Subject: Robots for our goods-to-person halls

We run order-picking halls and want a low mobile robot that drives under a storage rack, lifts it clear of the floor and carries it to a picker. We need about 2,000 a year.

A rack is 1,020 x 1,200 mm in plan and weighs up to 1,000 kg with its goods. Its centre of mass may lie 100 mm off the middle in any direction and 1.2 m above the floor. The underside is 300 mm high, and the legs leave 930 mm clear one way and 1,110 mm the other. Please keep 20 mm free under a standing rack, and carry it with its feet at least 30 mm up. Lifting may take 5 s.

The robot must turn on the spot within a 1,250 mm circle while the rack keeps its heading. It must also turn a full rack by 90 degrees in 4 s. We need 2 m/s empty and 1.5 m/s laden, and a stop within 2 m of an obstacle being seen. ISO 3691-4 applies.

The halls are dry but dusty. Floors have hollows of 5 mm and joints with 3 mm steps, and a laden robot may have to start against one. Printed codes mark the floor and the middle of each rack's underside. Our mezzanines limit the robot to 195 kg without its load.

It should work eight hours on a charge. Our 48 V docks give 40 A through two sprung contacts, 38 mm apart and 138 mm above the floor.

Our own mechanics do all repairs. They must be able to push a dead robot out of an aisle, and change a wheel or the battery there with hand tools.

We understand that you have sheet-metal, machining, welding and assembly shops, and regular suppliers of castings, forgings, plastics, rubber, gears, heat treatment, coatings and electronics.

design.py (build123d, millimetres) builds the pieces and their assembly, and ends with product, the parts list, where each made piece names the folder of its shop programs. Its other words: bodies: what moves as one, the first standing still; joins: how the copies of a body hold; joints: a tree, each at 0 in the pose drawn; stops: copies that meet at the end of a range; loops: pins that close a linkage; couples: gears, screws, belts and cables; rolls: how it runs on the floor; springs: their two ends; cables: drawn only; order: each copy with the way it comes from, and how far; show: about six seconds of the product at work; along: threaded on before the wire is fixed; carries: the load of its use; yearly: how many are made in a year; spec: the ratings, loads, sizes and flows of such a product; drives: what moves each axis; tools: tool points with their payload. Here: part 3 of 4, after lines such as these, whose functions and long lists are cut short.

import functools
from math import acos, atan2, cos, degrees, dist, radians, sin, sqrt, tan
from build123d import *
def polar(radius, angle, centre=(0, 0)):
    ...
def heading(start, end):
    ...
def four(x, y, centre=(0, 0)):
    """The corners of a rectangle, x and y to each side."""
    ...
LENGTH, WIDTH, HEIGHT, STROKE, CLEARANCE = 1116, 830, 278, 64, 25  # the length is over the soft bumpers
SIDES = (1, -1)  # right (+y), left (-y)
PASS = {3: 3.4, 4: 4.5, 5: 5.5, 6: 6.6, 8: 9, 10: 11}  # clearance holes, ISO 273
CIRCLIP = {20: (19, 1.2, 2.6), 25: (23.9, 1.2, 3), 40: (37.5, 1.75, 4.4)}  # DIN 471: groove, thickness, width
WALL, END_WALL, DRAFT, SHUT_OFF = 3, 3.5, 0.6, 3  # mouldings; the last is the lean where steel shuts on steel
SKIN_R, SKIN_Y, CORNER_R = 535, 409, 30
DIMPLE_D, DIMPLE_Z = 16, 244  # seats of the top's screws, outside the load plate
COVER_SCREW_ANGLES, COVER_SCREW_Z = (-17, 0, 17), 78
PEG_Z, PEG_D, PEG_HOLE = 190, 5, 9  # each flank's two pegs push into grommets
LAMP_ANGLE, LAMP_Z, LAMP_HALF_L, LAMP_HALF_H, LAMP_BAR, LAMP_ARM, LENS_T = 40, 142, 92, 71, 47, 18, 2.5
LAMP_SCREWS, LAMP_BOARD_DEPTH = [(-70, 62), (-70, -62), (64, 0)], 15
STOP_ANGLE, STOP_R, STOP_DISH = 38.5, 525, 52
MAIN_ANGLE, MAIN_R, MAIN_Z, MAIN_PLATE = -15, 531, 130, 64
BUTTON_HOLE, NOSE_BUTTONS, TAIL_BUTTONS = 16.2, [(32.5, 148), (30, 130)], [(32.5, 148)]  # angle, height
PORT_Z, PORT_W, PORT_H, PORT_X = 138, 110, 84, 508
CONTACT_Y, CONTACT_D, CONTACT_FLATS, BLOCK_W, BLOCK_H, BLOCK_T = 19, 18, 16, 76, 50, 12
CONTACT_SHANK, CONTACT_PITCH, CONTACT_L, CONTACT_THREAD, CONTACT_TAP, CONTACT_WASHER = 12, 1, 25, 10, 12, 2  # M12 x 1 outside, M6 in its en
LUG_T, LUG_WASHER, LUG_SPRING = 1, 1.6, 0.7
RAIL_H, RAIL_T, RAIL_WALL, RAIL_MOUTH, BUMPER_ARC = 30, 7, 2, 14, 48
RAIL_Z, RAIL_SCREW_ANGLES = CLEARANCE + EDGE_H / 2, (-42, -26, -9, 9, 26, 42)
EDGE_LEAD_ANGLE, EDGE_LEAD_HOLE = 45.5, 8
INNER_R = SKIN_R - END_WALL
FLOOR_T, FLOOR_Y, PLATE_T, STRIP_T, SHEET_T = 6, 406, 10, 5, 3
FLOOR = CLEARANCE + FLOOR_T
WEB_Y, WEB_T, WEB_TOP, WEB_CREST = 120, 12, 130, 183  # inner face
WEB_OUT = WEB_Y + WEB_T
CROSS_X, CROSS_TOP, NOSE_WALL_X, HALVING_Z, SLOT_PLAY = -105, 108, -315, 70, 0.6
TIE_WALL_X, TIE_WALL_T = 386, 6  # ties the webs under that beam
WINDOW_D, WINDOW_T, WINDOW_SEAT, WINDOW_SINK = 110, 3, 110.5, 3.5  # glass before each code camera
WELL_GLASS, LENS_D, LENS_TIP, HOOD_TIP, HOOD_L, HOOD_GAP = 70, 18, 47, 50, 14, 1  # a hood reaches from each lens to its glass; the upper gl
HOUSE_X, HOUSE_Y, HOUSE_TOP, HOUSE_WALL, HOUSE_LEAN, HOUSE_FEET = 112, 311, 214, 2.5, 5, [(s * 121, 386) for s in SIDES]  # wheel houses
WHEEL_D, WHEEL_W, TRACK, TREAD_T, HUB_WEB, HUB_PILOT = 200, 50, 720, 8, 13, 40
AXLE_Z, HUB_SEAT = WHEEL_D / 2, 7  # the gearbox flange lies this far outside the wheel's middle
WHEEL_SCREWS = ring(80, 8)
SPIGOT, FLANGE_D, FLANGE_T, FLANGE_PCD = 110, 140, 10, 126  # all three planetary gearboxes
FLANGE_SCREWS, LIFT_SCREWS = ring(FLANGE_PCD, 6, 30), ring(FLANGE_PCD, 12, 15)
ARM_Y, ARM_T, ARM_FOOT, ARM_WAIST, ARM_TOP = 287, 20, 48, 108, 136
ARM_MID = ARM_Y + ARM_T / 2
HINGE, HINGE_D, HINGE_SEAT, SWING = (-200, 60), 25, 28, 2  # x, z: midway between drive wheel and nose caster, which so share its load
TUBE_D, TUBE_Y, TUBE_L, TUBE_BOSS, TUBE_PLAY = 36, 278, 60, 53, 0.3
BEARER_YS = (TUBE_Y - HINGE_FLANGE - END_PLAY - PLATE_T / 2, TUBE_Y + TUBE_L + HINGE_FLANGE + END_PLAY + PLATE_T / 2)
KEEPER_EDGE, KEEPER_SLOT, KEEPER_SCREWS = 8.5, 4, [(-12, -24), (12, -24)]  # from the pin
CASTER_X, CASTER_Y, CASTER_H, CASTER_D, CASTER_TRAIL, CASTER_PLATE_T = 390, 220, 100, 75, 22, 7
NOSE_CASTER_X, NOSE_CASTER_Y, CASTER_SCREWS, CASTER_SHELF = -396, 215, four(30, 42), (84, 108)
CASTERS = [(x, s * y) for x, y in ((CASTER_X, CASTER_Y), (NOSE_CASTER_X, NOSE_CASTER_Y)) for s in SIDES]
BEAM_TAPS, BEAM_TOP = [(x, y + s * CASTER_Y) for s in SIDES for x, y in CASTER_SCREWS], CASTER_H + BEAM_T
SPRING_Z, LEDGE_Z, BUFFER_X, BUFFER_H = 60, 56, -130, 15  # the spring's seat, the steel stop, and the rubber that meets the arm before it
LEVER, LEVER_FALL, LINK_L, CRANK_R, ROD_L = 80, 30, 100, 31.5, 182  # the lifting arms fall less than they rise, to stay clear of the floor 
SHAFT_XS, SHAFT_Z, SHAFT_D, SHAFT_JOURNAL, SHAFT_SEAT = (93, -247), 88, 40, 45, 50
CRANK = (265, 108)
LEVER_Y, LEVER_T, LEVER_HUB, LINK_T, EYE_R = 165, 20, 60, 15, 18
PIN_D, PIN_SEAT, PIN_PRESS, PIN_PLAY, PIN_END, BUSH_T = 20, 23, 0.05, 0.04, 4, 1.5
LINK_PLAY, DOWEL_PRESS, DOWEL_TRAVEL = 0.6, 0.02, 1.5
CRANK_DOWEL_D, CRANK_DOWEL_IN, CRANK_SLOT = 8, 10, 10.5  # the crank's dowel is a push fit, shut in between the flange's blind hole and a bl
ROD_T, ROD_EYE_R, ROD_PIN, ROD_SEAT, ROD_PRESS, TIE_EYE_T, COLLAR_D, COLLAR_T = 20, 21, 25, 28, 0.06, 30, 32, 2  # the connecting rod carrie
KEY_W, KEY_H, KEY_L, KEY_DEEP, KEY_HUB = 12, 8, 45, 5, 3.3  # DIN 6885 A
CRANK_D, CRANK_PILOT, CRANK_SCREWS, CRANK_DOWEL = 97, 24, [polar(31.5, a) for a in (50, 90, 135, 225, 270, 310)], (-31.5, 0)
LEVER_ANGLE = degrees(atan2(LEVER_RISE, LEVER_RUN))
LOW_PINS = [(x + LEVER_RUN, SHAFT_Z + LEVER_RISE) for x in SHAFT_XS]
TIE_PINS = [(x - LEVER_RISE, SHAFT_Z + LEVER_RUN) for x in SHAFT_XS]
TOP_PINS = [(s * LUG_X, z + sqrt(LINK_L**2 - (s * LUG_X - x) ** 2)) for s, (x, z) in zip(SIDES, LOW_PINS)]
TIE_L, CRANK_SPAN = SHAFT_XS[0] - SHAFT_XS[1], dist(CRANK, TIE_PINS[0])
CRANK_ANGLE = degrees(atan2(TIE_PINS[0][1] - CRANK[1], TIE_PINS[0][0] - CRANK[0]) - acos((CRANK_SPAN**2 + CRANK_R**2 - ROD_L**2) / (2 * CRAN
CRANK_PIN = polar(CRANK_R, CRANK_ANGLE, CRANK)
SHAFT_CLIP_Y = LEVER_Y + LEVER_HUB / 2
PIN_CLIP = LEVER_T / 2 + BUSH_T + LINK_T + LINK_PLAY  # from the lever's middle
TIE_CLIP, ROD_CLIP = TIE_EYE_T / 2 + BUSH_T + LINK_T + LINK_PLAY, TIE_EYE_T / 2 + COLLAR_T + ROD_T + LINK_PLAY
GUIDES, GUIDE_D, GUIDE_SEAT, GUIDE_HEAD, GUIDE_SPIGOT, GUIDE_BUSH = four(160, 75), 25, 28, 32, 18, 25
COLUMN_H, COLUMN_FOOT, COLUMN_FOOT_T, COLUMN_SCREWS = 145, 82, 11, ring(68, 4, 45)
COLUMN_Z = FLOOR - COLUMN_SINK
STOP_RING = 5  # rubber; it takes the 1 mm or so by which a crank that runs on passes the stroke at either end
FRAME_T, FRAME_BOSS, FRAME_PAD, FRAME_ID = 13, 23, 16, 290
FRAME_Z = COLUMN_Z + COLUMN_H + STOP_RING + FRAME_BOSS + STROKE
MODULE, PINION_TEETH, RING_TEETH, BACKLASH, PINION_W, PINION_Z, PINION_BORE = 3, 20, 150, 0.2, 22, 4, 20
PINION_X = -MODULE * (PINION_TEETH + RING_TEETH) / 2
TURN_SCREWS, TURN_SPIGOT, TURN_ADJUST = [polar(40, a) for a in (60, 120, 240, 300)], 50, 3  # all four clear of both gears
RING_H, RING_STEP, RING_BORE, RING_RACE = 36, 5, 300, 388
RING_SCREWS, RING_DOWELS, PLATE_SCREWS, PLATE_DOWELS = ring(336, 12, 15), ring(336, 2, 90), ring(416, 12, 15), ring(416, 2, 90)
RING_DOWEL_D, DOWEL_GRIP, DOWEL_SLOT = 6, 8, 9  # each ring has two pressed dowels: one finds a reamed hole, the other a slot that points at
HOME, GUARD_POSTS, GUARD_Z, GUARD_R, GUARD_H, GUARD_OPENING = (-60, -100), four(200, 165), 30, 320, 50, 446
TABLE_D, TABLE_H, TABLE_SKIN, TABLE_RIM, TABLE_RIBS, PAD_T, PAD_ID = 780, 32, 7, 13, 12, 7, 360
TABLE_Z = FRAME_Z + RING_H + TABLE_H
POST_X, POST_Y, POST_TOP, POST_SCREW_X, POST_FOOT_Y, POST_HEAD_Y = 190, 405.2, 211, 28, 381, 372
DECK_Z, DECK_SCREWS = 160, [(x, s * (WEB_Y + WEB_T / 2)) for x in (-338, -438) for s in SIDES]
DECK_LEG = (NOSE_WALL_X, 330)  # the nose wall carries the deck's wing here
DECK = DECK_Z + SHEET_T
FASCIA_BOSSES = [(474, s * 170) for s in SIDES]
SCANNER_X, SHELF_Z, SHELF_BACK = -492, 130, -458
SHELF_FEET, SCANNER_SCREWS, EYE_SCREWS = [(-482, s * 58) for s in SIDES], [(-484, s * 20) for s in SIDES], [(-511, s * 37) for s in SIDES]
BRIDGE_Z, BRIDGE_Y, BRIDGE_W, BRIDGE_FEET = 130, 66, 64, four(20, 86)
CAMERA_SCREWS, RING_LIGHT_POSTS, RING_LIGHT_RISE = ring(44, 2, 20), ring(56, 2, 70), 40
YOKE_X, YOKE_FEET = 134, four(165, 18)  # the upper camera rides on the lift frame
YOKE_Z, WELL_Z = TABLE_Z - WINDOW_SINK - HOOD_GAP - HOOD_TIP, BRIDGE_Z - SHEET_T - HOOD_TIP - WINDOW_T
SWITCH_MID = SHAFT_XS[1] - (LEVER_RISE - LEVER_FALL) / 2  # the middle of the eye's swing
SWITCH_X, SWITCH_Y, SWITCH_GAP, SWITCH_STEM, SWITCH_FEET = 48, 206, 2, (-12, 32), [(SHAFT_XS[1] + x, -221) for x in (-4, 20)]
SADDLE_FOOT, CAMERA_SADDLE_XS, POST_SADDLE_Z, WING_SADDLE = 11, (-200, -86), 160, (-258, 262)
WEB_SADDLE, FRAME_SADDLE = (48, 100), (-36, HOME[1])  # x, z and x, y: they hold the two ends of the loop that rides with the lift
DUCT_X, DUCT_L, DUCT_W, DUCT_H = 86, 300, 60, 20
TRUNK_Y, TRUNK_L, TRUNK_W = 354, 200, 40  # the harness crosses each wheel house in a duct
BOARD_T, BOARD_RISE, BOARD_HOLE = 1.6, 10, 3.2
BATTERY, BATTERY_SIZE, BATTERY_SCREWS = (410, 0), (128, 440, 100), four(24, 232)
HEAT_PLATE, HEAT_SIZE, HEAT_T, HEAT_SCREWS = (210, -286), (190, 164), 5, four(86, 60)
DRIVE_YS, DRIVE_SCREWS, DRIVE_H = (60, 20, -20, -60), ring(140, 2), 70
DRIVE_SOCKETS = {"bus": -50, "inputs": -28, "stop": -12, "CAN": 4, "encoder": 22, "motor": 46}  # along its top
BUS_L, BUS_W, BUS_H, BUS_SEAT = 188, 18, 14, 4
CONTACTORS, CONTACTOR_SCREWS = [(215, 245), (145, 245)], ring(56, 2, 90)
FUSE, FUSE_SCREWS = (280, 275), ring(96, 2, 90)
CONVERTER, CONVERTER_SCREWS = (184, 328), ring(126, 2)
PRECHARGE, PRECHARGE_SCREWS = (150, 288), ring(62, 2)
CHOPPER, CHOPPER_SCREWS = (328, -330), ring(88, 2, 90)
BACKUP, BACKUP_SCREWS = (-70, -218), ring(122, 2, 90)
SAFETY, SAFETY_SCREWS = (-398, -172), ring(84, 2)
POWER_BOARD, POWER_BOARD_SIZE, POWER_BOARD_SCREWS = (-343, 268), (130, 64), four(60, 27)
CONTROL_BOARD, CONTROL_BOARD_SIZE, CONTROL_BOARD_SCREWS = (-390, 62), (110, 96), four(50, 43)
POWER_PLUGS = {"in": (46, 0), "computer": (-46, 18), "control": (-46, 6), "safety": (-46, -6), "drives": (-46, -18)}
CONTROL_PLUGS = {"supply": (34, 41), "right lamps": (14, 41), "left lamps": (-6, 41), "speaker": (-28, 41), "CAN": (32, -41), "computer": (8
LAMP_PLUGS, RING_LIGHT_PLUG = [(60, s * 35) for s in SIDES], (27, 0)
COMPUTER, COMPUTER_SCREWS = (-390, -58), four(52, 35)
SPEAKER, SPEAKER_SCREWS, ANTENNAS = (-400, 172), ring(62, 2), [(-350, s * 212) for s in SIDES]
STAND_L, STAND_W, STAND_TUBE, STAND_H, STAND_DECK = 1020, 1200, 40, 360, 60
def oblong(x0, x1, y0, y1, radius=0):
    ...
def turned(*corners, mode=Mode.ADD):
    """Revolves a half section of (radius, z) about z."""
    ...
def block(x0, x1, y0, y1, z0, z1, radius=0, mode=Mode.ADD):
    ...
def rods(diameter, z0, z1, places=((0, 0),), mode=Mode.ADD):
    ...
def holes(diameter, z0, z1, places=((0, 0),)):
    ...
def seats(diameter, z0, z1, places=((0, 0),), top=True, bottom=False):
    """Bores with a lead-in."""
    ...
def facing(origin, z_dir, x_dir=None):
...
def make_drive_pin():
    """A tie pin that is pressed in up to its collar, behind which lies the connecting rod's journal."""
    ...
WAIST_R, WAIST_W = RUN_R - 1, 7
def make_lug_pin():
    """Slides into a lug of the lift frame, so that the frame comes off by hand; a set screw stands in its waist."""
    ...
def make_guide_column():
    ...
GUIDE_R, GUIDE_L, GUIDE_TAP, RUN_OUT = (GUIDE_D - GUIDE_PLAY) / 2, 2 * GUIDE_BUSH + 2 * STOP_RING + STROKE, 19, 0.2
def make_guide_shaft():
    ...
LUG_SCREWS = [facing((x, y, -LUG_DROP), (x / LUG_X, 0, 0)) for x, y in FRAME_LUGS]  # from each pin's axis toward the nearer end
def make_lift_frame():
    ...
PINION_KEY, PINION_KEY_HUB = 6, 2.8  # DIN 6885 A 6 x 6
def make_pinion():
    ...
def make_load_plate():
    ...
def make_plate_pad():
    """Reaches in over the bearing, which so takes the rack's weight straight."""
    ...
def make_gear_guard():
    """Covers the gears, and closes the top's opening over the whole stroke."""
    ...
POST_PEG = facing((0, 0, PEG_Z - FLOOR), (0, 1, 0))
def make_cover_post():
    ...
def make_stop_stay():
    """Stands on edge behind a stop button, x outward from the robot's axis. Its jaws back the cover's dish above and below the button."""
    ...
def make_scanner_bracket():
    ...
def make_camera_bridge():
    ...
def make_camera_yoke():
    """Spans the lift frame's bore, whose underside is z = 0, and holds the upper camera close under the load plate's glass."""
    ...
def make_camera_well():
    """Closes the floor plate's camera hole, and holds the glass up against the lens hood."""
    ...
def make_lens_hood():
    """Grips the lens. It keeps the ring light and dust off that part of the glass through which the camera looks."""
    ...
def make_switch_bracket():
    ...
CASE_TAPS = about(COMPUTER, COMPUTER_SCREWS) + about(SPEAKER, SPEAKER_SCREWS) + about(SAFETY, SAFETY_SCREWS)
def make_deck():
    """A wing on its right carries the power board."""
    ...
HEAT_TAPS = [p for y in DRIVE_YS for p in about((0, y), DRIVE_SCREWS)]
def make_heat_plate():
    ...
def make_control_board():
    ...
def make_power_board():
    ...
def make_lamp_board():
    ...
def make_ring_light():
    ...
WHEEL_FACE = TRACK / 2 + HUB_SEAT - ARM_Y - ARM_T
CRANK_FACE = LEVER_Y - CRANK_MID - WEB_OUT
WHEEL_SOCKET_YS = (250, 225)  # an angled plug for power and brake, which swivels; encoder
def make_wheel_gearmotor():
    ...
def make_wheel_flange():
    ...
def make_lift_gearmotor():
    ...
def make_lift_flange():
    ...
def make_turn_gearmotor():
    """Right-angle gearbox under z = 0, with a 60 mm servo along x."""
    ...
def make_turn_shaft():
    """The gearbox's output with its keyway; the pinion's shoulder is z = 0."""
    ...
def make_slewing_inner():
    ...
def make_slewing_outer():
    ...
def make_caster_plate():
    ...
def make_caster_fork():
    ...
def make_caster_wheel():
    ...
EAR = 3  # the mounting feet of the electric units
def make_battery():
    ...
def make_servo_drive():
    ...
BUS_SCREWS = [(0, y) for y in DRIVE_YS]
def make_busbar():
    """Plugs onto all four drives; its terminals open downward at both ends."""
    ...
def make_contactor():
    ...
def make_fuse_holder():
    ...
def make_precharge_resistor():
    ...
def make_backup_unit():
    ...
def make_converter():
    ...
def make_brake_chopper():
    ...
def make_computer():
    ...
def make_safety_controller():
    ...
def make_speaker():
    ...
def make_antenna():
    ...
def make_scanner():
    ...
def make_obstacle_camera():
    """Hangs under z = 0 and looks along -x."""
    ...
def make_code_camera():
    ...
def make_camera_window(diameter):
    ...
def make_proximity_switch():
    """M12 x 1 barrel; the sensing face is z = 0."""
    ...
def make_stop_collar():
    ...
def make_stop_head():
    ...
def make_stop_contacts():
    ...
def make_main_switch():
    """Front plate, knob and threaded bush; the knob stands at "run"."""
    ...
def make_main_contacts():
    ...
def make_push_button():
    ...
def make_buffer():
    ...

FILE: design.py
def make_stop_ring():
    with BuildPart() as washer:
        rods(GUIDE_HEAD, 0, STOP_RING)
        holes(GUIDE_D - 1, 0, STOP_RING)
    return washer.part


def make_grommet():
    """A rubber sleeve with a head, pushed in from inside."""
    r, grip = EDGE_LEAD_HOLE / 2, STRIP_T + RAIL_WALL
    with BuildPart() as grommet:
        turned((1.5, 0), (r - 0.5, 0), (r + 0.3, -2), (r + 0.3, -grip), (r + 2, -grip), (r + 2, -grip - 2, 1), (1.5, -grip - 2))
    return grommet.part


def make_peg_grommet():
    """Its groove takes the post, whose outer face is z = 0."""
    bore, r = PEG_D / 2 - 0.2, PEG_HOLE / 2
    with BuildPart() as grommet:
        turned((bore, 1.5), (r + 2, 1.5, 1), (r + 2, 0), (r + 0.1, 0), (r + 0.1, -STRIP_T), (r + 0.7, -STRIP_T), (r - 0.5, -STRIP_T - 2), (bore, -STRIP_T - 2))
    return grommet.part


def make_cable_saddle():
    """Leads run through it along x."""
    with BuildPart() as saddle:
        extrude(Plane.YZ * (oblong(-11, 11, 0, 48) - oblong(-9, 9, 6, 46, 2)), 4, both=True)
        block(0, SADDLE_FOOT + 6, -6, 6, 0, EAR, 2)
        holes(PASS[5], 0, EAR, [(SADDLE_FOOT, 0)])
    return saddle.part


def make_cable_duct():
    """Runs under both webs; its lid and side are cut out where the lift frame's leads drop in."""
    half, wall = DUCT_W / 2, 1.5
    with BuildPart() as duct:
        extrude(Plane.XZ * (oblong(-half, half, 0, DUCT_H) - oblong(wall - half, half - wall, wall, DUCT_H - wall)), DUCT_L / 2, both=True)
        block(-half, 0, 4 - WEB_Y, 40 - WEB_Y, wall, DUCT_H, mode=Mode.SUBTRACT)
    return duct.part


def make_flank_duct():
    half, wall = TRUNK_W / 2, 1.5
    with BuildPart() as duct:
        extrude(Plane.YZ * (oblong(-half, half, 0, DUCT_H) - oblong(wall - half, half - wall, wall, DUCT_H - wall)), TRUNK_L / 2, both=True)
    return duct.part


def make_cable_lug():
    with BuildPart() as lug:
        rods(12, 0, LUG_T)
        block(0, 12, -3.5, 3.5, 0, LUG_T)
        block(10, 22, -3.5, 3.5, 0, 7, 1)
        holes(6.4, 0, LUG_T)
    return lug.part


LUG_SEAT = CONTACT_L - BLOCK_T - END_WALL  # the contact's end face, from the inside of the cover


def make_terminal_boot():
    """Grips a charge contact's nut, and covers its lug and screw; its rim lies on z = 0."""
    with BuildPart() as boot:
        solid_of([(12.5, 0), (12.5, LUG_SEAT + 12, 3)])
        block(0, 26, -5.5, 5.5, 0, LUG_SEAT + 9)
        holes(20.4, 0, LUG_SEAT + 10)
        block(0, 26, -4, 4, 0, LUG_SEAT + 7.5, mode=Mode.SUBTRACT)
    return boot.part


def make_stand():
    """The rack that the robot carries; z = 0 lies on the pads."""
    span_x, span_y = STAND_L - STAND_TUBE, STAND_W - STAND_TUBE
    with BuildPart() as stand:
        block(-STAND_L / 2, STAND_L / 2, -STAND_W / 2, STAND_W / 2, 0, STAND_DECK, 4)
        with Locations((0, 0, (STAND_DECK - WALL) / 2)), GridLocations(span_x / 3, span_y / 3, 3, 3):
            Box(span_x / 3 - STAND_TUBE, span_y / 3 - STAND_TUBE, STAND_DECK - WALL, mode=Mode.SUBTRACT)
        for width, top, length in ((STAND_TUBE, 0, STAND_H - STAND_DECK), (STAND_TUBE + 6, STAND_DECK - STAND_H + 40, 40)):  # legs and their shoes
            with BuildSketch(Plane.XY.offset(top)):
                with Locations(*four(span_x / 2, span_y / 2)):
                    RectangleRounded(width, width, 4)
            extrude(amount=-length)
    return stand.part


# ---- Standard parts

NUT_H = 5.2  # ISO 4032 M6


def hexagon(flats, z0, z1, mode=Mode.ADD):
    with BuildSketch(Plane.XY.offset(z0)) as flat:
        RegularPolygon(flats / 2, 6, major_radius=False)
    extrude(flat.sketch, z1 - z0, mode=mode)


def shank(d, length):
    return [(0.4 * d, -length), (d / 2, 0.1 * d - length), (d / 2, 0)]


@functools.cache
def make_cap_screw(d, length):  # ISO 4762
    head, key = {3: (5.5, 2.5), 4: (7, 3), 5: (8.5, 4), 6: (10, 5), 8: (13, 6), 10: (16, 8)}[d]
    with BuildPart() as screw:
        solid_of([*shank(d, length), (head / 2, 0), (head / 2, 0.9 * d), (head / 2 - 0.1 * d, d)])
        hexagon(key, 0.45 * d, d, Mode.SUBTRACT)
    return screw.part


@functools.cache
def make_button_screw(length):  # ISO 7380 M5
    with BuildPart() as screw:
        solid_of([*shank(5, length), (4.75, 0), (4.75, 0.4), (3.6, 2.2, 3), (1.9, 2.75)])
        hexagon(3, 0.8, 2.75, Mode.SUBTRACT)
    return screw.part


@functools.cache
def make_tapping_screw(d, length):
    with BuildPart() as screw:
        solid_of([(0.1 * d, -length), (d / 2, 0.8 * d - length), (d / 2, 0), (0.95 * d, 0), (0.95 * d, 0.83 * d, 0.35 * d)])
        with Locations((0, 0, 0.83 * d)), PolarLocations(0, 2, angular_range=180):
            Box(d, 0.2 * d, 0.8 * d, mode=Mode.SUBTRACT)
    return screw.part


def make_set_screw():  # ISO 4026 M6 x 10
    with BuildPart() as screw:
        solid_of([(2, -10), (3, -9), (3, -0.5), (2.5, 0)])
        hexagon(3, -3.5, 0, Mode.SUBTRACT)
    return screw.part


def make_washer(bore, outside, thick):
    with BuildPart() as washer:
        rods(outside, 0, thick)
        holes(bore, 0, thick)
    return washer.part


@functools.cache
def make_nut(d, flats, height):
    with BuildPart() as nut:
        hexagon(flats, 0, height)
        holes(d, 0, height)
    return nut.part


STUD = {3: 6, 5: 8}  # stud length of male-female standoffs


@functools.cache
def make_standoff(d, length):
    with BuildPart() as standoff:
        hexagon({3: 5.5, 5: 8}[d], 0, length)
        rods(d, -STUD[d], 0)
        holes(d, length - STUD[d] - 1, length)
    return standoff.part


@functools.cache
def make_dowel(d, length):  # ISO 2338
    with BuildPart() as dowel:
        rods(d, 0, length)
        chamfer(dowel.edges().filter_by(GeomType.CIRCLE), d / 10)
    return dowel.part


@functools.cache
def make_key(width, height, length):  # DIN 6885 A, along z, its underside on x = 0
    with BuildPart() as key:
        with BuildSketch(Plane.YZ):
            SlotOverall(length, width, rotation=90)
        extrude(amount=height)
    return key.part


@functools.cache
def make_circlip(size):  # DIN 471, as it sits in its groove
    groove, thick, width = CIRCLIP[size]
    lugs = [(s * 4, -groove / 2 - 1.2) for s in SIDES]
    with BuildPart() as clip:
        rods(groove + 1.6 * width, 0, thick, [(0, 0.2 * width)])
        rods(5, 0, thick, lugs)
        holes(groove, 0, thick)
        holes(1.6, 0, thick, lugs)
        block(-1.8, 1.8, -size, 0, 0, thick, mode=Mode.SUBTRACT)
    return clip.part


@functools.cache
def make_bush(bore, outside, length, flange=0):
    """Steel-backed PTFE bush; it goes down from z = 0, where its flange seats."""
    wall = (outside - bore) / 2 if flange else 0
    with BuildPart() as bush:
        solid_of([(outside / 2 - 0.3, wall - length), (outside / 2, wall - length + 0.8), (outside / 2, 0)])
        if flange:
            rods(flange, 0, wall)
        seats(bore, wall - length, wall)
    return bush.part


def at(z, places, centre=(0, 0)):
    return [Pos(x, y, z) for x, y in about(centre, places)]


FLIP = Rot(180, 0, 0)
ENDS = TAIL, NOSE = Location(), Rot(0, 0, 180)
LAMPS = [end * radial(SKIN_R, s * LAMP_ANGLE, LAMP_Z) * Rot(0, 0, 90 - 90 * s) for end in ENDS for s in SIDES]
BUTTONS = [NOSE * radial(SKIN_R, *b) for b in NOSE_BUTTONS] + [radial(SKIN_R, *b) for b in TAIL_BUTTONS]
STOPS = [end * STOP_SEAT * Rot(0, 0, 90) for end in ENDS]
BUS = (HEAT_PLATE[0] + DRIVE_SOCKETS["bus"], HEAT_PLATE[1], FLOOR + HEAT_T + DRIVE_H)

if __name__ == "__main__":
    arms = [sideways((0, 0), y, -1) for y in (ARM_Y + ARM_T, -ARM_Y)]
    keepers = [sideways(HINGE, s * (BEARER_YS[1] + PLATE_T / 2), s, -90 * s) for s in SIDES]
    inner_bearers, outer_bearers = ([sideways((0, 0), s * y + PLATE_T / 2, -1) for s in SIDES] for y in BEARER_YS)
    wheel_units = [sideways((0, AXLE_Z), s * (ARM_Y + ARM_T), s) for s in SIDES]
    wheels = [sideways((0, AXLE_Z), s * TRACK / 2, s) for s in SIDES]
    lift_unit, crank = sideways(CRANK, WEB_OUT, 1), sideways(CRANK, WEB_OUT + CRANK_FACE, 1, CRANK_ANGLE)
    levers = [sideways(seat, s * LEVER_Y, -1, LEVER_ANGLE) for seat in SHAFT_SEATS for s in SIDES]
    # A pin's z points to its link: inboard at the tail shaft, outboard at the nose shaft; the tie rods lie inboard.
    low_pins, top_pins = ([sideways(p, s * LEVER_Y, s * out, heading(low, top)) for p, low, top, out in zip(pins, LOW_PINS, TOP_PINS, (-1, 1)) for s in SIDES] for pins in (LOW_PINS, TOP_PINS))
    tie_pins = [sideways(p, s * LEVER_Y, -s, 180) for p in TIE_PINS for s in SIDES]
    crank_pin = sideways(CRANK_PIN, LEVER_Y, 1, heading(CRANK_PIN, TIE_PINS[0]))
    on_pin = lambda pin, clip: pin * Pos(0, 0, clip - LINK_PLAY / 2) * FLIP
    links = [(on_pin(p, PIN_CLIP), LINK_L) for p in low_pins] + [(on_pin(p, TIE_CLIP), TIE_L) for p in tie_pins[:2]]
    rod = on_pin(crank_pin, ROD_CLIP)
    grooves = [p * Pos(0, 0, clip + 0.05) for pins, clip in ((low_pins + top_pins, PIN_CLIP), (tie_pins, TIE_CLIP)) for p in pins]

    pinion = Pos(PINION_X, 0, FRAME_Z + PINION_Z)
    cameras = [Pos(0, 0, YOKE_Z), Pos(0, 0, BRIDGE_Z - SHEET_T) * FLIP]
    lift_switches = [sideways((SWITCH_MID + s * SWITCH_X, TIE_PINS[1][1]), -SWITCH_Y, 1) for s in SIDES]
    port = facing((PORT_X, 0, PORT_Z), (1, 0, 0))
    poles = [(s * CONTACT_Y, 0) for s in SIDES]
    posts = [end * Pos(s * POST_X, POST_Y, FLOOR) for end in ENDS for s in SIDES]
    flanks = [end * sideways((0, 0), -SKIN_Y, -1) for end in ENDS[::-1]]
    terminals = [port * p * Rot(0, 0, -90) * FLIP for p in at(-END_WALL, poles)]
    lugs = [p * Pos(0, 0, LUG_SEAT) for p in terminals]
    deck_saddles = [Pos(DECK_SCREWS[0][0], s * (DECK_SCREWS[0][1] + SADDLE_FOOT), DECK) * Rot(0, 0, -90 * s) for s in SIDES]
    loop_saddles = [sideways(WEB_SADDLE, -WEB_Y, 1, 90), Pos(*FRAME_SADDLE, FRAME_Z - FRAME_T) * FLIP]
    flank_saddles = [post * facing((-SADDLE_FOOT, -STRIP_T, POST_SADDLE_Z - FLOOR), (0, -1, 0)) for post in posts] + [Pos(*WING_SADDLE, DECK) * Rot(0, 0, 90)]
    board_screws = about(POWER_BOARD, POWER_BOARD_SCREWS) + about(CONTROL_BOARD, CONTROL_BOARD_SCREWS)

    def each(piece, places):
        return [place * piece for place in places]

    assembly = Compound(children=[
        Pos(0, 0, CLEARANCE) * make_floor_plate(),  # Floor plate-1
        facing((CROSS_X - PLATE_T / 2, 0, 0), (1, 0, 0)) * make_cross_wall(),  # Cross wall-1
        facing((NOSE_WALL_X - PLATE_T / 2, 0, 0), (1, 0, 0)) * make_nose_wall(),  # Nose wall-1
        facing((TIE_WALL_X - TIE_WALL_T / 2, 0, 0), (1, 0, 0)) * make_tie_wall(),  # Tie wall-1
        *each(make_inner_bearer(), inner_bearers),  # Inner bearer
        *each(make_outer_bearer(), outer_bearers),  # Outer bearer
        *each(make_web(), [sideways((0, 0), y, -1) for y in (WEB_OUT, -WEB_Y)]),  # Web
        Pos(CASTER_X, 0, CASTER_H) * make_tail_beam(),  # Tail beam-1
        *each(make_rim(), [end * Pos(0, 0, FLOOR) for end in ENDS]),  # Rim
        *each(make_drive_arm(), arms),  # Drive arm
        *each(make_rocker_tube(), [sideways(HINGE, s * TUBE_Y, s) for s in SIDES]),  # Rocker tube
        *each(make_caster_shelf(), [Pos(0, 0, CASTER_H), Pos(0, 0, CASTER_H + ARM_T) * FLIP]),  # Caster shelf
        *each(make_bush(HINGE_D, HINGE_SEAT, 21.5, 35), [sideways(HINGE, s * y, s * out) for s in SIDES for y, out in ((TUBE_Y + TUBE_L, 1), (TUBE_Y, -1))]),  # Hinge bush
        *each(make_hinge_pin(), keepers),  # Hinge pin
        *each(make_keeper_plate(), keepers),  # Keeper plate
        *each(make_cap_screw(5, 12), [keeper * p for keeper in keepers for p in at(SHEET_T, KEEPER_SCREWS)]),  # Keeper screw
        *each(make_wheel_spring(), [Pos(NOSE_WALL_X, s * ARM_MID, SPRING_Z) for s in SIDES]),  # Wheel spring
        *each(make_buffer(), at(FLOOR, FLOOR_BUFFERS)),  # Buffer
        *each(make_caster_plate(), at(0, CASTERS)),  # Caster plate
        *each(make_caster_fork(), at(0, CASTERS)),  # Caster fork
        *each(make_caster_wheel(), [sideways((x + CASTER_TRAIL, CASTER_D / 2), y, s) for x, y in CASTERS for s in SIDES]),  # Caster wheel
        *each(make_cap_screw(8, 16), [p * FLIP for c in CASTERS for p in at(CASTER_H - CASTER_PLATE_T, CASTER_SCREWS, c)]),  # Caster screw
        *each(make_wheel_gearmotor(), wheel_units),  # Wheel gearmotor
        *each(make_wheel_flange(), [u * Pos(0, 0, WHEEL_FACE) for u in wheel_units]),  # Wheel flange
        *each(make_cap_screw(6, 20), [u * p for u in wheel_units for p in at(FLANGE_T, FLANGE_SCREWS)] + [lift_unit * p for p in at(FLANGE_T, LIFT_SCREWS)]),  # Gearbox screw
        *each(make_wheel_hub(), wheels),  # Wheel hub
        *each(make_wheel_tread(), wheels),  # Wheel tread
        *each(make_cap_screw(5, 25), [w * p for w in wheels for p in at(HUB_FACE, WHEEL_SCREWS)]),  # Wheel screw
        *each(make_caster_cup(), [p * end for p, end in zip(at(FLOOR, CASTERS), (TAIL, TAIL, NOSE, NOSE))]),  # Caster cup
        *each(make_wheel_house(), [end * Pos(0, 0, FLOOR) for end in ENDS]),  # Wheel house
        *each(make_button_screw(8), at(FLOOR + EAR, CUP_TAPS + HOUSE_TAPS)),  # House screw
        lift_unit * make_lift_gearmotor(),  # Lift gearmotor-1
        crank * make_lift_flange(),  # Lift flange-1
        crank * make_crank(),  # Crank-1
        crank * Pos(*CRANK_DOWEL, -CRANK_DOWEL_IN) * make_dowel(CRANK_DOWEL_D, 2 * CRANK_DOWEL_IN),  # Crank dowel-1
        *each(make_cap_screw(8, 25), [crank * p for p in at(LEVER_T - 9, CRANK_SCREWS)]),  # Crank screw
        *each(make_bush(SHAFT_JOURNAL, SHAFT_SEAT, 16, 58), [sideways(seat, s * WEB_OUT, s) for seat in SHAFT_SEATS for s in SIDES]),  # Shaft bush
        *each(make_cross_shaft(), [sideways(seat, 0, -1, LEVER_ANGLE) for seat in SHAFT_SEATS]),  # Cross shaft
        *each(make_key(KEY_W, KEY_H, KEY_L), [p * Pos(SHAFT_D / 2 - KEY_DEEP, 0, 0) for p in levers]),  # Shaft key
        *each(make_bell_crank(), levers),  # Bell crank
        *each(make_circlip(SHAFT_D), [sideways(seat, s * (SHAFT_CLIP_Y + 0.05), s) for seat in SHAFT_SEATS for s in SIDES]),  # Shaft circlip
        *each(make_link_pin(), low_pins),  # Link pin
        *each(make_tie_pin(), tie_pins[1:]),  # Tie pin
        *each(make_lug_pin(), top_pins),  # Lug pin
        *each(make_set_screw(), [Pos(0, 0, FRAME_Z) * p * Pos(0, 0, WAIST_R + 10) for p in LUG_SCREWS]),  # Lug screw
        tie_pins[0] * make_drive_pin(),  # Drive pin-1
        *each(make_circlip(PIN_D), grooves),  # Pin circlip
        *each(make_circlip(ROD_PIN), [p * Pos(0, 0, ROD_CLIP + 0.05) for p in (crank_pin, tie_pins[0] * FLIP)]),  # Rod circlip
        *each(make_lift_link(), [p for p, _ in links[:4]]),  # Lift link
        *each(make_tie_rod(), [p for p, _ in links[4:6]]),  # Tie rod
        rod * make_connecting_rod(),  # Connecting rod-1
        *each(make_bush(ROD_PIN, ROD_SEAT, ROD_T), [rod * Pos(x, 0, ROD_T) for x in (0, ROD_L)]),  # Rod bush
        *each(make_bush(PIN_D, PIN_SEAT, LINK_T + BUSH_T, 30), [p * Pos(x, 0, LINK_T) for p, length in links for x in (0, length)]),  # Link bush
        *each(make_guide_column(), at(COLUMN_Z, GUIDES)),  # Guide column
        *each(make_bush(GUIDE_D, GUIDE_SEAT, GUIDE_BUSH), [Pos(x, y, COLUMN_Z + COLUMN_H - dz) for x, y in GUIDES for dz in (GUIDE_BUSH, 0)]),  # Guide bush
        *each(make_guide_shaft(), at(FRAME_Z - FRAME_BOSS - GUIDE_L, GUIDES)),  # Guide shaft
        *each(make_stop_ring(), [Pos(x, y, FRAME_Z - FRAME_BOSS - dz) for x, y in GUIDES for dz in (GUIDE_L, STOP_RING)]),  # Stop ring
        *each(make_cap_screw(6, 16), at(COLUMN_Z + COLUMN_FOOT_T, COLUMN_TAPS)),  # Column screw
        Pos(0, 0, FRAME_Z) * make_lift_frame(),  # Lift frame-1
        *each(make_cap_screw(8, 25), at(FRAME_Z - 9, GUIDES)),  # Guide screw
        Pos(PINION_X, 0, FRAME_Z - FRAME_PAD) * make_turn_gearmotor(),  # Turn gearmotor-1
        pinion * make_turn_shaft(),  # Turn shaft-1
        *each(make_cap_screw(6, 20), at(FRAME_Z - 7, TURN_SCREWS, (PINION_X, 0))),  # Turn screw
        pinion * Pos(PINION_BORE / 2 - 3.5, 0, PINION_W / 2) * make_key(PINION_KEY, PINION_KEY, 20),  # Pinion key-1
        pinion * make_pinion(),  # Pinion-1
        pinion * Pos(0, 0, PINION_W + 0.05) * make_circlip(PINION_BORE),  # Pinion circlip-1
        Pos(0, 0, FRAME_Z) * make_slewing_inner(),  # Slewing inner ring-1
        Pos(0, 0, FRAME_Z) * make_slewing_outer(),  # Slewing gear ring-1
        *each(make_dowel(RING_DOWEL_D, 2 * DOWEL_GRIP), at(FRAME_Z - DOWEL_GRIP, RING_DOWELS) + at(FRAME_Z + RING_H - DOWEL_GRIP, PLATE_DOWELS)),  # Ring dowel
        *each(make_cap_screw(8, 35), at(FRAME_Z + RING_H - RING_STEP - 9, RING_SCREWS)),  # Ring screw
        Pos(0, 0, TABLE_Z) * make_load_plate(),  # Load plate-1
        *each(make_cap_screw(10, 40), at(TABLE_Z - 12, PLATE_SCREWS)),  # Plate screw
        *each(make_plate_pad(), [Pos(0, 0, TABLE_Z) * Rot(0, 0, a) for a in (0, 90, 180, 270)]),  # Plate pad
        *each(make_standoff(5, GUARD_Z), at(FRAME_Z, GUARD_POSTS)),  # Guard standoff
        Pos(0, 0, FRAME_Z + GUARD_Z) * make_gear_guard(),  # Gear guard-1
        *each(make_button_screw(10), at(FRAME_Z + GUARD_Z + WALL, GUARD_POSTS)),  # Guard screw
        Pos(SWITCH_MID, -SWITCH_Y, FLOOR) * make_switch_bracket(),  # Switch bracket-1
        *each(make_proximity_switch(), [p * Pos(0, 0, SWITCH_Y - LEVER_Y - TIE_EYE_T / 2 - SWITCH_GAP) for p in lift_switches] + [Pos(*HOME, FRAME_Z + RING_H)]),  # Proximity switch
        *each(make_nut(12, 18, 6), [p * side for p, t in zip((*lift_switches, Pos(*HOME, FRAME_Z)), (SHEET_T, SHEET_T, FRAME_T)) for side in (Location(), Pos(0, 0, -t) * FLIP)]),  # Switch nut
        Pos(0, 0, FLOOR) * make_camera_bridge(),  # Camera bridge-1
        *each(make_dowel(4, 10), at(CLEARANCE, BRIDGE_DOWELS)),  # Bridge dowel
        Pos(0, 0, FLOOR) * make_camera_well(),  # Camera well-1
        Pos(0, 0, WELL_Z) * make_camera_window(WELL_GLASS),  # Well window-1
        Pos(0, 0, TABLE_Z - WINDOW_SINK) * make_camera_window(WINDOW_D),  # Camera window-1
        Pos(0, 0, FRAME_Z - FRAME_T) * make_camera_yoke(),  # Camera yoke-1
        *each(make_cap_screw(5, 12), [p * FLIP for p in at(FRAME_Z - FRAME_T - SHEET_T, YOKE_FEET)]),  # Yoke screw
        *each(make_code_camera(), cameras),  # Code camera
        *each(make_cap_screw(3, 6), [c * p for c in cameras for p in at(EAR, CAMERA_SCREWS)]),  # Camera screw
        *each(make_standoff(3, RING_LIGHT_RISE), [c * p for c in cameras for p in at(0, RING_LIGHT_POSTS)]),  # Light standoff
        *each(make_ring_light(), [c * Pos(0, 0, RING_LIGHT_RISE) for c in cameras]),  # Ring light
        *each(make_cap_screw(3, 6), [c * p for c in cameras for p in at(RING_LIGHT_RISE + BOARD_T, RING_LIGHT_POSTS)]),  # Light screw
        *each(make_lens_hood(), [c * Pos(0, 0, HOOD_TIP - HOOD_L) for c in cameras]),  # Lens hood
        Pos(SHELF_BACK, 0, FLOOR) * make_scanner_bracket(),  # Scanner bracket-1
        Pos(SCANNER_X, 0, SHELF_Z) * make_scanner(),  # Laser scanner-1
        Pos(EYE_SCREWS[0][0], 0, SHELF_Z - SHEET_T) * make_obstacle_camera(),  # Obstacle camera-1
        *each(make_cap_screw(3, 8), [p * FLIP for p in at(SHELF_Z - SHEET_T, SCANNER_SCREWS)] + at(SHELF_Z, EYE_SCREWS)),  # Sensor screw
        *each(make_cap_screw(5, 8), at(FLOOR + SHEET_T, BRIDGE_FEET + SHELF_FEET + SWITCH_FEET)),  # Bracket screw
        Pos(*BATTERY, BEAM_TOP) * make_battery(),  # Battery-1
        *each(make_cap_screw(6, 12), at(BEAM_TOP + EAR, BATTERY_SCREWS, BATTERY)),  # Battery screw
        Pos(*HEAT_PLATE, FLOOR) * make_heat_plate(),  # Heat plate-1
        *each(make_cap_screw(5, 10), at(FLOOR + HEAT_T, HEAT_SCREWS, HEAT_PLATE)),  # Heat plate screw
        *each(make_servo_drive(), at(FLOOR + HEAT_T, [(0, y) for y in DRIVE_YS], HEAT_PLATE)),  # Servo drive
        *each(make_cap_screw(4, 8), at(FLOOR + HEAT_T + 4, HEAT_TAPS, HEAT_PLATE)),  # Drive screw
        Pos(*BUS) * make_busbar(),  # Busbar-1
        *each(make_cap_screw(4, 12), [Pos(*BUS) * p for p in at(BUS_SEAT, BUS_SCREWS)]),  # Busbar screw
        *each(make_contactor(), at(FLOOR, CONTACTORS)),  # Contactor
        Pos(*FUSE, FLOOR) * make_fuse_holder(),  # Main fuse-1
        Pos(*CONVERTER, FLOOR) * make_converter(),  # Converter-1
        Pos(*PRECHARGE, FLOOR) * make_precharge_resistor(),  # Precharge resistor-1
        Pos(*CHOPPER, FLOOR) * make_brake_chopper(),  # Brake chopper-1
        Pos(*BACKUP, FLOOR) * make_backup_unit(),  # Backup unit-1
        Pos(DUCT_X, 0, FLOOR) * make_cable_duct(),  # Cable duct-1
        *each(make_flank_duct(), [Pos(0, s * TRUNK_Y, HOUSE_TOP) for s in SIDES]),  # Flank duct
        *each(make_cable_saddle(), at(FLOOR, FLOOR_SADDLES) + loop_saddles + flank_saddles + deck_saddles),  # Cable saddle
        *each(make_cap_screw(5, 8), at(FLOOR + EAR, SADDLE_TAPS) + [p * Pos(SADDLE_FOOT, 0, EAR) for p in loop_saddles + flank_saddles]),  # Saddle screw
        *each(make_cap_screw(5, 8), at(FLOOR + EAR, UNIT_TAPS)),  # Unit screw
        Pos(*POWER_BOARD, DECK + BOARD_RISE) * Rot(0, 0, 180) * make_power_board(),  # Power board-1
        Pos(0, 0, DECK_Z) * make_deck(),  # Deck-1
        *each(make_cap_screw(5, 12), at(DECK + EAR, DECK_SCREWS[:2]) + at(DECK, [*DECK_SCREWS[2:], DECK_LEG])),  # Deck screw
        Pos(*CONTROL_BOARD, DECK + BOARD_RISE) * make_control_board(),  # Control board-1
        *each(make_standoff(3, BOARD_RISE), at(DECK, board_screws)),  # Board standoff
        *each(make_cap_screw(3, 6), at(DECK + BOARD_RISE + BOARD_T, board_screws)),  # Board screw
        Pos(*COMPUTER, DECK) * make_computer(),  # Computer-1
        Pos(*SPEAKER, DECK) * make_speaker(),  # Speaker-1
        Pos(*SAFETY, DECK) * make_safety_controller(),  # Safety controller-1
        *each(make_cap_screw(3, 6), at(DECK + EAR, CASE_TAPS)),  # Computer screw
        *each(make_antenna(), at(DECK, ANTENNAS)),  # Antenna
        *each(make_nut(6, 10, NUT_H), [p * FLIP for p in at(DECK_Z, ANTENNAS)]),  # Antenna nut
        NOSE * make_scanner_fascia(),  # Scanner fascia-1
        *each(make_tapping_screw(3.5, 13), [NOSE * p * FLIP for p in at(DECK_Z, FASCIA_BOSSES)]),  # Fascia screw
        *each(make_bumper_rail(), [end * Pos(0, 0, RAIL_Z) for end in ENDS]),  # Bumper rail
        *each(make_button_screw(8), [end * radial(INNER_R + RAIL_WALL, a, RAIL_Z) for end in ENDS for a in RAIL_SCREW_ANGLES]),  # Rail screw
        *each(make_grommet(), [end * radial(INNER_R + RAIL_WALL, EDGE_LEAD_ANGLE, RAIL_Z) for end in ENDS]),  # Grommet
        *each(make_contact_edge(), [end * Pos(0, 0, RAIL_Z) for end in ENDS]),  # Contact edge
        *each(make_edge_strip(), [end * Pos(0, 0, RAIL_Z) for end in ENDS]),  # Edge strip
        *each(make_cover_post(), posts),  # Cover post
        *each(make_cap_screw(5, 10), at(FLOOR + STRIP_T, POST_FEET)),  # Post screw
        *each(make_stop_stay(), [end * Rot(0, 0, STOP_ANGLE) * Pos(0, 0, FLOOR) for end in ENDS]),  # Stop stay
        *each(make_cap_screw(6, 12), at(FLOOR + STRIP_T, STAY_TAPS)),  # Stay screw
        TAIL * make_tail_cover(),  # Tail cover-1
        NOSE * make_nose_cover(),  # Nose cover-1
        *each(make_button_screw(10), [end * radial(SKIN_R, a, COVER_SCREW_Z) for end in ENDS for a in COVER_SCREW_ANGLES]),  # Cover screw
        *each(make_lamp_lens(), LAMPS),  # Lamp lens
        *each(make_lamp_board(), [lamp * Pos(0, 0, -LAMP_BOARD_DEPTH - BOARD_T) for lamp in LAMPS]),  # Lamp board
        *each(make_tapping_screw(2.9, 9.5), [lamp * p * FLIP for lamp in LAMPS for p in at(-LAMP_BOARD_DEPTH - BOARD_T, LAMP_SCREWS)]),  # Lamp screw
        *each(make_stop_collar(), STOPS),  # Stop button collar
        *each(make_stop_head(), STOPS),  # Stop button head
        *each(make_nut(22, 27, 6), [p * Pos(0, 0, -END_WALL) * FLIP for p in STOPS]),  # Stop button nut
        *each(make_stop_contacts(), STOPS),  # Stop button contacts
        MAIN_SEAT * make_main_switch(),  # Main switch-1
        MAIN_SEAT * Pos(0, 0, -END_WALL) * FLIP * make_nut(22, 27, 5),  # Main switch nut-1
        MAIN_SEAT * make_main_contacts(),  # Main switch contacts-1
        *each(make_push_button(), BUTTONS),  # Push button
        *each(make_nut(16, 19, 3), [p * Pos(0, 0, -END_WALL - 0.1) * FLIP for p in BUTTONS]),  # Push button nut
        port * make_charge_block(),  # Charge block-1
        *each(make_charge_contact(), [port * p for p in at(BLOCK_T, poles)]),  # Charge contact
        *each(make_washer(13, 20, CONTACT_WASHER), terminals),  # Contact washer
        *each(make_nut(12, 18, 6), [p * Pos(0, 0, CONTACT_WASHER) for p in terminals]),  # Contact nut
        *each(make_cable_lug(), lugs),  # Cable lug
        *each(make_washer(6.4, 12, LUG_WASHER), [p * Pos(0, 0, LUG_T) for p in lugs]),  # Terminal washer
        *each(make_washer(6.4, 10, LUG_SPRING), [p * Pos(0, 0, LUG_T + LUG_WASHER) for p in lugs]),  # Lock washer
        *each(make_cap_screw(6, 12), [p * Pos(0, 0, LUG_T + LUG_WASHER + LUG_SPRING) for p in lugs]),  # Terminal screw
        *each(make_terminal_boot(), terminals),  # Terminal boot
        *each(make_peg_grommet(), [post * POST_PEG for post in posts]),  # Peg grommet
        *each(make_flank_panel(), flanks),  # Flank panel
        *each(make_button_screw(12), [flank * p for flank in flanks for p in at(WALL, FLANK_SCREWS)]),  # Flank screw
        *each(make_standoff(5, DIMPLE_Z - WALL - POST_TOP), at(POST_TOP, four(POST_X, POST_HEAD_Y))),  # Top standoff
        TAIL * make_tail_top(),  # Tail top-1
        NOSE * make_nose_top(),  # Nose top-1
        *each(make_button_screw(10), at(DIMPLE_Z, four(POST_X, POST_HEAD_Y))),  # Top screw
        Pos(0, 0, TABLE_Z + PAD_T) * make_stand(),  # Rack stand-1
    ])


def lead(d, colour, *corners):
    """A cable along straight runs, bent at 3.2 diameters. A corner rides on the chassis unless a fourth entry names its body."""
    points, bodies = [Vector(c[:3]) for c in corners], [c[3] if len(c) > 3 else "chassis" for c in corners]
    ways = [(b - a).normalized() for a, b in zip(points, points[1:])]
    through = [(bodies[0], points[0], ways[0])]
    for body, point, before, after in zip(bodies[1:], points[1:], ways, ways[1:]):
        back = 3.2 * d * tan(radians(before.get_angle(after)) / 2)
        through += [(body, point - before * back, before), (body, point + after * back, after)]
    through.append((bodies[-1], points[-1], ways[-1]))
    return {"d": d, "finish": f"{colour} plastic", "through": [[body, [round(v, 2) for v in point], [round(v, 3) for v in way]] for body, point, way in through]}


def arch(d, colour, start, end, z):
    """A cable that rises from one socket and comes down into another."""
    return lead(d, colour, start, (*start[:2], z), (*end[:2], z), end)


def up(socket, z):
    return socket, (*socket[:2], z)


def down(socket, z):
    return (*socket[:2], z), socket


def behind(place, x, y, z, run):
    """A terminal on the back of a fitting, and the first corner of its lead."""
    return [tuple((place * Pos(x, y, depth)).position) for depth in (z, z - run)]


def seen_from(place, *points):
    return [tuple((place * Pos(*point)).position) for point in points]


def drive_plug(k, name, y=0, x=0):
    return HEAT_PLATE[0] + DRIVE_SOCKETS[name] + x, HEAT_PLATE[1] + DRIVE_YS[k] + y, BUS[2]


def bus_plug(end, side):
    return BUS[0] + 4.5 * side, BUS[1] + end * (BUS_L / 2 - 8), BUS[2]


def wheel_plug(side, socket):
    """Power leaves the right motor downward and the left one upward; the encoder's lead leaves toward the tail."""
    return (47, 50)[socket], side * WHEEL_SOCKET_YS[socket], AXLE_Z - 9 * side * (socket == 0), ROCKERS[side]


def trunk(side, lane, layer, *xs):
    """A run through the duct on a wheel house: five lanes from the inside out, and two layers."""
    return [(x, side * (TRUNK_Y + 6.5 * (lane - 2)), HOUSE_TOP + 6 + 8 * layer) for x in xs]


def at_post(side, y, z, *xs):
    """A run through the saddle on a cover post, z from its middle."""
    return [(x, side * y, POST_SADDLE_Z + z) for x in xs]


def over_wing(lane, z):
    """From the right duct through the saddle on the deck's wing."""
    return *trunk(1, lane, 0, 112, -112), (WING_SADDLE[0], 310 + 6 * lane, z), (WING_SADDLE[0], 228, z)

def over_deck(x, z, *ys):
    """A run through the deck's two saddles, x from their middle."""
    return [(DECK_SCREWS[0][0] + x, y, z) for y in ys]


def in_duct(x, z, *ys):
    return [(DUCT_X + x, y, z) for y in ys]


def lift_loop(y, z, x):
    """From the frame's saddle in a free bow to the web's, and down through it."""
    x, y = x + WEB_SADDLE[0], y + FRAME_SADDLE[1]
    return (FRAME_SADDLE[0] + 20, y, z, RISES), (x, y, z - 44), (x, y, WEB_SADDLE[1] - 10)


def into_duct(y, z, x, lane, low, end):
    """The same, and on into the floor's duct."""
    return *lift_loop(y, z, x), *in_duct(lane, low, y + FRAME_SADDLE[1], end)


def to_computer(y, riser, top, plug):
    """A camera's lead along the floor, and up through the deck."""
    return (-66, y, 52), (riser, y, 52), (riser, 3, 150), (riser, 3, top), *down(computer_plug(plug), top)


def power_plug(name):
    x, y = POWER_PLUGS[name]
    return POWER_BOARD[0] - x, POWER_BOARD[1] - y, DECK + BOARD_RISE + BOARD_T


def control_plug(name):
    return *about(CONTROL_BOARD, [CONTROL_PLUGS[name]])[0], DECK + BOARD_RISE + BOARD_T


def computer_plug(y):
    return COMPUTER[0] + 36, COMPUTER[1] + y, DECK + 44


def safety_plug(x, y, z):
    return SAFETY[0] + x, SAFETY[1] + y, z


def to_safety_back(z, y, x=5):
    return *over_deck(x, z, 170, SAFETY[1] + y), safety_plug(38, y, z)


def to_safety_side(x, z):
    return safety_plug(x, -62, z), safety_plug(x, -34, z)


def backup_plug(y):
    return BACKUP[0], BACKUP[1] + y, FLOOR + 50


def up_to_trunk(lane, layer, x, z):
    """Up before the left wheel house, and through its duct."""
    top, end = trunk(-1, lane, layer, x, 112)
    return (*top[:2], z), top, end


def from_main_switch(dz):
    """Round the tail's left corner, dz above the switch's axis."""
    return *seen_from(MAIN_SEAT, (-20, dz, -18), (-50, dz, -18)), (*polar(526, -25), MAIN_Z + dz), (400, -300, MAIN_Z + dz)


def lamp_plug(lamp, socket):
    return behind(LAMPS[lamp], *LAMP_PLUGS[socket], -LAMP_BOARD_DEPTH - BOARD_T, 22)


def stud(k, side):
    return CONTACTORS[k][0] + 11 * side, CONTACTORS[k][1], FLOOR + 72


FUSE_IN, FUSE_OUT = [(FUSE[0], FUSE[1] - s * 30, FLOOR + 46) for s in SIDES]
TAIL_EDGE, NOSE_EDGE = [behind(end * radial(INNER_R, EDGE_LEAD_ANGLE, RAIL_Z), 0, 0, 5, 42) for end in ENDS]
ROCKERS, RISES = {1: "right rocker", -1: "left rocker"}, "lift frame"

# Supply rails
#   Battery, 50.4 V (58.8 V full), 39 Ah, 100 A for 10 s, with a relay of its own that the main switch opens: main fuse 80 A, contactors 1 and 2 in series (100 A),
#     16 mm2 to the 125 A busbar, which feeds each drive by itself. Contactor 1 closes first and charges the drives through 22 ohm (2.7 A); contactor 2 follows after 0.5 s.
#     The drives limit what they draw: 35 A a wheel and 15 A the turntable, 88 A with the converter; the lift, 25 A, runs only at a standstill.
#     The chopper on the busbar takes braking current from 62 V, so the motors brake on a full or parted battery too.
#   Charge, 58.8 V, 40 A: the two tail contacts, 6 mm2 to the battery, which fuses them at 50 A and keeps them dead until the robot has docked.
#   24 V, 6 A: converter on the battery's fused auxiliary socket; the power board fuses it for computer, control board, safety controller and backup unit.
#   24 V, 3 A, from the backup unit through the busbar: the drives' logic, encoders and brakes, which so keep their positions through a stop.
#     The main switch has three poles: one for the battery's relay, one that keeps this rail on at "run" and "release", and one that at "release" alone
#     puts it on the brake-release inputs of drives 1 and 2. These then lift the wheel brakes (15 W each) without CAN or battery, for half an hour; lift and turntable stay braked.
#   5 V and 3.3 V, 0.5 A: made on the control board.
# Loads
#   Left and right wheel motors, 1 kW, 25 A a phase (40 A peak) on 4 mm2, brakes and encoders: servo drives 1 and 2, two leads each with slack for the rocker.
#   Turn motor, 400 W, 10 A (30 A peak) on 1.5 mm2, brake, encoder and home switch: servo drive 3, three leads, which share with the upper camera's a loop that is held at both ends.
#   Lift motor, 750 W, 19 A (40 A peak) on 2.5 mm2, brake, encoder and both end switches, on which it homes and stops: servo drive 4.
#   Stop buttons, contact edges, the scanner's fields, the reset button and both contactors' mirror contacts: safety controller.
#     On a stop it at once has all drives brake (stop lead) and tells the control board; at a standstill, or after 2.5 s, it takes their torque off and drops both contactors.
#     It reads the wheels' speed and the lift's height over CAN. It allows 2 m/s with the lift down, 1.5 m/s with it raised, and only 0.1 m/s backward and in docking, where the contact edge alone guards.
#     With the lift raised the wheels ramp at 0.7 m/s2, so that the rack doesn't tip; the laden robot stands within 2 m of the scanner's 3 m.
#   The scanner's data, code cameras (which feed their ring lights), obstacle camera and antennas: computer.
#   Corner lamps, speaker, lift button, and CAN to safety controller, drives and battery: control board. Power button: the battery's wake input.
#   The tail lamps end their chains and servo drive 1 that of the stop lead, so their second sockets for these stay empty.
# Red and black leads are single cores and antenna coax; every other lead has all its cores in one sheath. Plugs, ties and sag are left out
CABLES = [
    lead(7, "red", (352, FUSE_IN[1], 185), *down(FUSE_IN, 185)),  # battery plus
    arch(7, "red", FUSE_OUT, stud(0, 1), 130),
    arch(7, "red", stud(0, -1), stud(1, 1), 130),
    lead(7, "red", *up(stud(1, -1), 130), (DUCT_X + 14, 278, 130), *in_duct(14, 36.5, 278, -200), *down(bus_plug(1, -1), 38)),
    lead(7, "black", (352, -232, 185), (314, -232, 185), (314, -232, 62), (285, -200, 62), *down(bus_plug(1, 1), 62)),  # battery minus
    *[lead(3, "red", *up((stud(1, s)[0], PRECHARGE[1], FLOOR + 16), 92), (stud(1, s)[0], CONTACTORS[1][1] + 7, 92)) for s in SIDES],  # precharge
    lead(7, "grey", *up(bus_plug(-1, 1), 55), (275, -371, 55), (292, -358, 55), (CHOPPER[0] - 20, -358, 55)),  # chopper
    *[arch(4, colour, drive_plug(k + 1, name, 6), drive_plug(k, name, -6), 126) for k in range(3) for colour, name in (("yellow", "stop"), ("violet", "CAN"))],  # from drive to drive
    *[arch(6, colour, (PORT_X - END_WALL - LUG_SEAT - 3.5, s * CONTACT_Y, PORT_Z - 22), (490, s * 90, PORT_Z - 10), 40) for s, colour in zip(SIDES, ("red", "black"))],  # charge, with slack to plug in
    lead(5, "grey", (352, 262, 150), (312, 262, 150), (312, 340, 50), (CONVERTER[0] + 55, 340, 50)),  # converter's input
    lead(5, "grey", *up((140, 336, FLOOR + 36), 228), *trunk(1, 3, 1, 112, -112), *at_post(1, 364, 4, -175, -225), (-290, 345, 204), (-370, 312, 204), *down(power_plug("in"), 204)),  # its output
    lead(4, "grey", *up(power_plug("computer"), 206), *over_deck(4, 206, 180, 100), (-333, 50, 226), (-333, -10, 226), *down(computer_plug(8), 226)),
    lead(4, "grey", *up(power_plug("control"), 214), (-330, 236, 214), *over_deck(-6, 206, 180, 126), *down(control_plug("supply"), 206)),
    lead(4, "grey", *up(power_plug("safety"), 201), (-325, 256, 201), *to_safety_back(201, 12, -2)),
    lead(4, "grey", *up(power_plug("drives"), 201), (-280, 262, 201), (-290, 225, 201), *over_deck(5, 201, 170, -200), (-318, -240, 190), (-305, -274, 146), *down(backup_plug(-44), 140)),
    lead(4, "grey", *up(backup_plug(44), 158), *up_to_trunk(3, 0, -158, 158)[:2], *trunk(-1, 3, 0, 122), (126, -372, 150), (126, -372, 63), *down(bus_plug(-1, -1), 63)),  # the drives' logic
    lead(12, "orange", wheel_plug(-1, 0), (47, -250, 165, ROCKERS[-1]), *down(drive_plug(0, "motor"), 165)),  # left wheel
    lead(5, "green", wheel_plug(-1, 1), (85, -225, AXLE_Z, ROCKERS[-1]), (135, -228, 138), (200, -230, 138), *down(drive_plug(0, "encoder", -4), 138)),
    lead(12, "orange", wheel_plug(1, 0), (47, 250, 55, ROCKERS[1]), *in_duct(-7, 42, 156, -266), (DUCT_X - 7, -266, 160), *down(drive_plug(1, "motor"), 160)),  # right wheel
    lead(5, "green", wheel_plug(1, 1), (DUCT_X + 4, 225, AXLE_Z, ROCKERS[1]), *in_duct(4, 35.5, 225, -215), (108, -266, 36), (108, -266, 138), *down(drive_plug(1, "encoder"), 138)),
    lead(8, "orange", (-120, -38, 213, RISES), (-120, -105, 213, RISES), *into_duct(-5, 213, 4.5, -19.2, 37, -258), (132, -298, 50), (132, -298, 155), *down(drive_plug(2, "motor"), 155)),  # turn
    lead(5, "green", (-100, -38, 213, RISES), (-100, -94, 213, RISES), *into_duct(6, 213, -2, -25.8, 35.5, -266), (122, -310, 50), (122, -310, 138), *down(drive_plug(2, "encoder"), 138)),
    lead(3, "grey", (*HOME, FRAME_Z + RING_H - 64, RISES), (*HOME, 224, RISES), *into_duct(1, 224, -2, -26, 40, -272), (118, -315, 52), (118, -315, 128), (150, -318, 128), *down(drive_plug(2, "inputs", -6), 128)),  # home switch
    lead(11, "orange", (280, -156, 128), (280, -225, 128), (280, -296, 160), *down(drive_plug(3, "motor"), 160)),  # lift
    lead(5, "green", (250, -156, 128), (250, -178, 128), (242, -210, 114), (242, -292, 114), (242, -322, 134), *down(drive_plug(3, "encoder"), 134)),
    *[lead(3, "grey", (x, -246, TIE_PINS[1][1]), (x, -262, TIE_PINS[1][1]), *up_to_trunk(lane, layer, riser, z), *down(drive_plug(3, "inputs", 6 * s, -3 * s), top))
      for s, lane, layer, riser, z, top in ((1, 0, 0, -126, 172, 170), (-1, 1, 0, -136, 180, 180)) for x in [SWITCH_MID + s * SWITCH_X]],  # lift switches
    *[lead(4, colour, *to_safety_side(x, 186)[::-1], (x - 358, -262, 186), *at_post(-1, y, 4, x - 262, -165), (-142, -y, 228), *trunk(-1, lane, 1, -112, 112), *down(drive_plug(3, name, -2), top))
      for colour, name, x, y, lane, top in (("yellow", "stop", 22, 366, 2, 186), ("violet", "CAN", 11, 373, 3, 196))],  # stop lead and CAN to the drives
    arch(4, "violet", control_plug("CAN"), safety_plug(22, 18, DECK + 47), 238),
    arch(3, "yellow", control_plug("safety"), safety_plug(-24, 18, DECK + 47), 226),
    lead(4, "violet", (352, -256, 150), (330, -256, 150), (296, -246, 152), (288, -208, 150), (236, -208, 150), *down(drive_plug(0, "CAN", 6), 146)),  # the battery's CAN
    lead(4, "yellow", *seen_from(NOSE * STOP_SEAT, (-19, 0, -41), (-38, 0, -41), (-38, 50, -41)), *to_safety_side(-11, 192)),  # stop buttons
    lead(4, "yellow", *seen_from(STOP_SEAT, (19, 0, -41), (44, 0, -41)), *at_post(1, 366, 0, 290, 168), *over_wing(1, 190), *to_safety_back(190, -8)),
    lead(3, "yellow", *NOSE_EDGE, (-350, -335, 198), *to_safety_side(0, 198)),  # contact edges
    lead(3, "yellow", *TAIL_EDGE, *at_post(1, 374, 0, 230, 168), *over_wing(2, 184), *to_safety_back(184, -18)),
    lead(4, "yellow", (-470, -28, 150), (-470, -100, 150), (-470, -125, 174), safety_plug(-72, 17, 174), safety_plug(-38, 17, 174)),  # scanner
    lead(4, "blue", (-480, -28, 172), (-480, -50, 172), (COMPUTER[0] - 46, -50, 172)),
    lead(4, "yellow", (235, 236, 38), (256, 236, 38), (256, 285, 38), (256, 300, 100), *at_post(1, 358, 0, 225, 168), *over_wing(0, 196), *to_safety_back(196, 2)),  # contactors' coils and mirror contacts
    lead(3, "yellow", (165, 236, 38), (195, 236, 38)),
    lead(3, "grey", *seen_from(MAIN_SEAT, (0, 20, -21), (0, 65, -21)), (500, -60, 195), (474, -60, 195)),  # main switch to the battery's relay
    lead(4, "grey", *from_main_switch(-6), *at_post(-1, 376, 0, 270, 168), *up_to_trunk(2, 0, -148, 150)[::-1], *down(backup_plug(0), 150)),  # and to the backup unit
    *[lead(3, "grey", *from_main_switch(dz), (300, -300, top), *down(drive_plug(k, "inputs", y), top)) for k, y, dz, top in ((0, 9, 10, 178), (1, -10, 3, 172))],  # and to the wheel drives' brake-release inputs
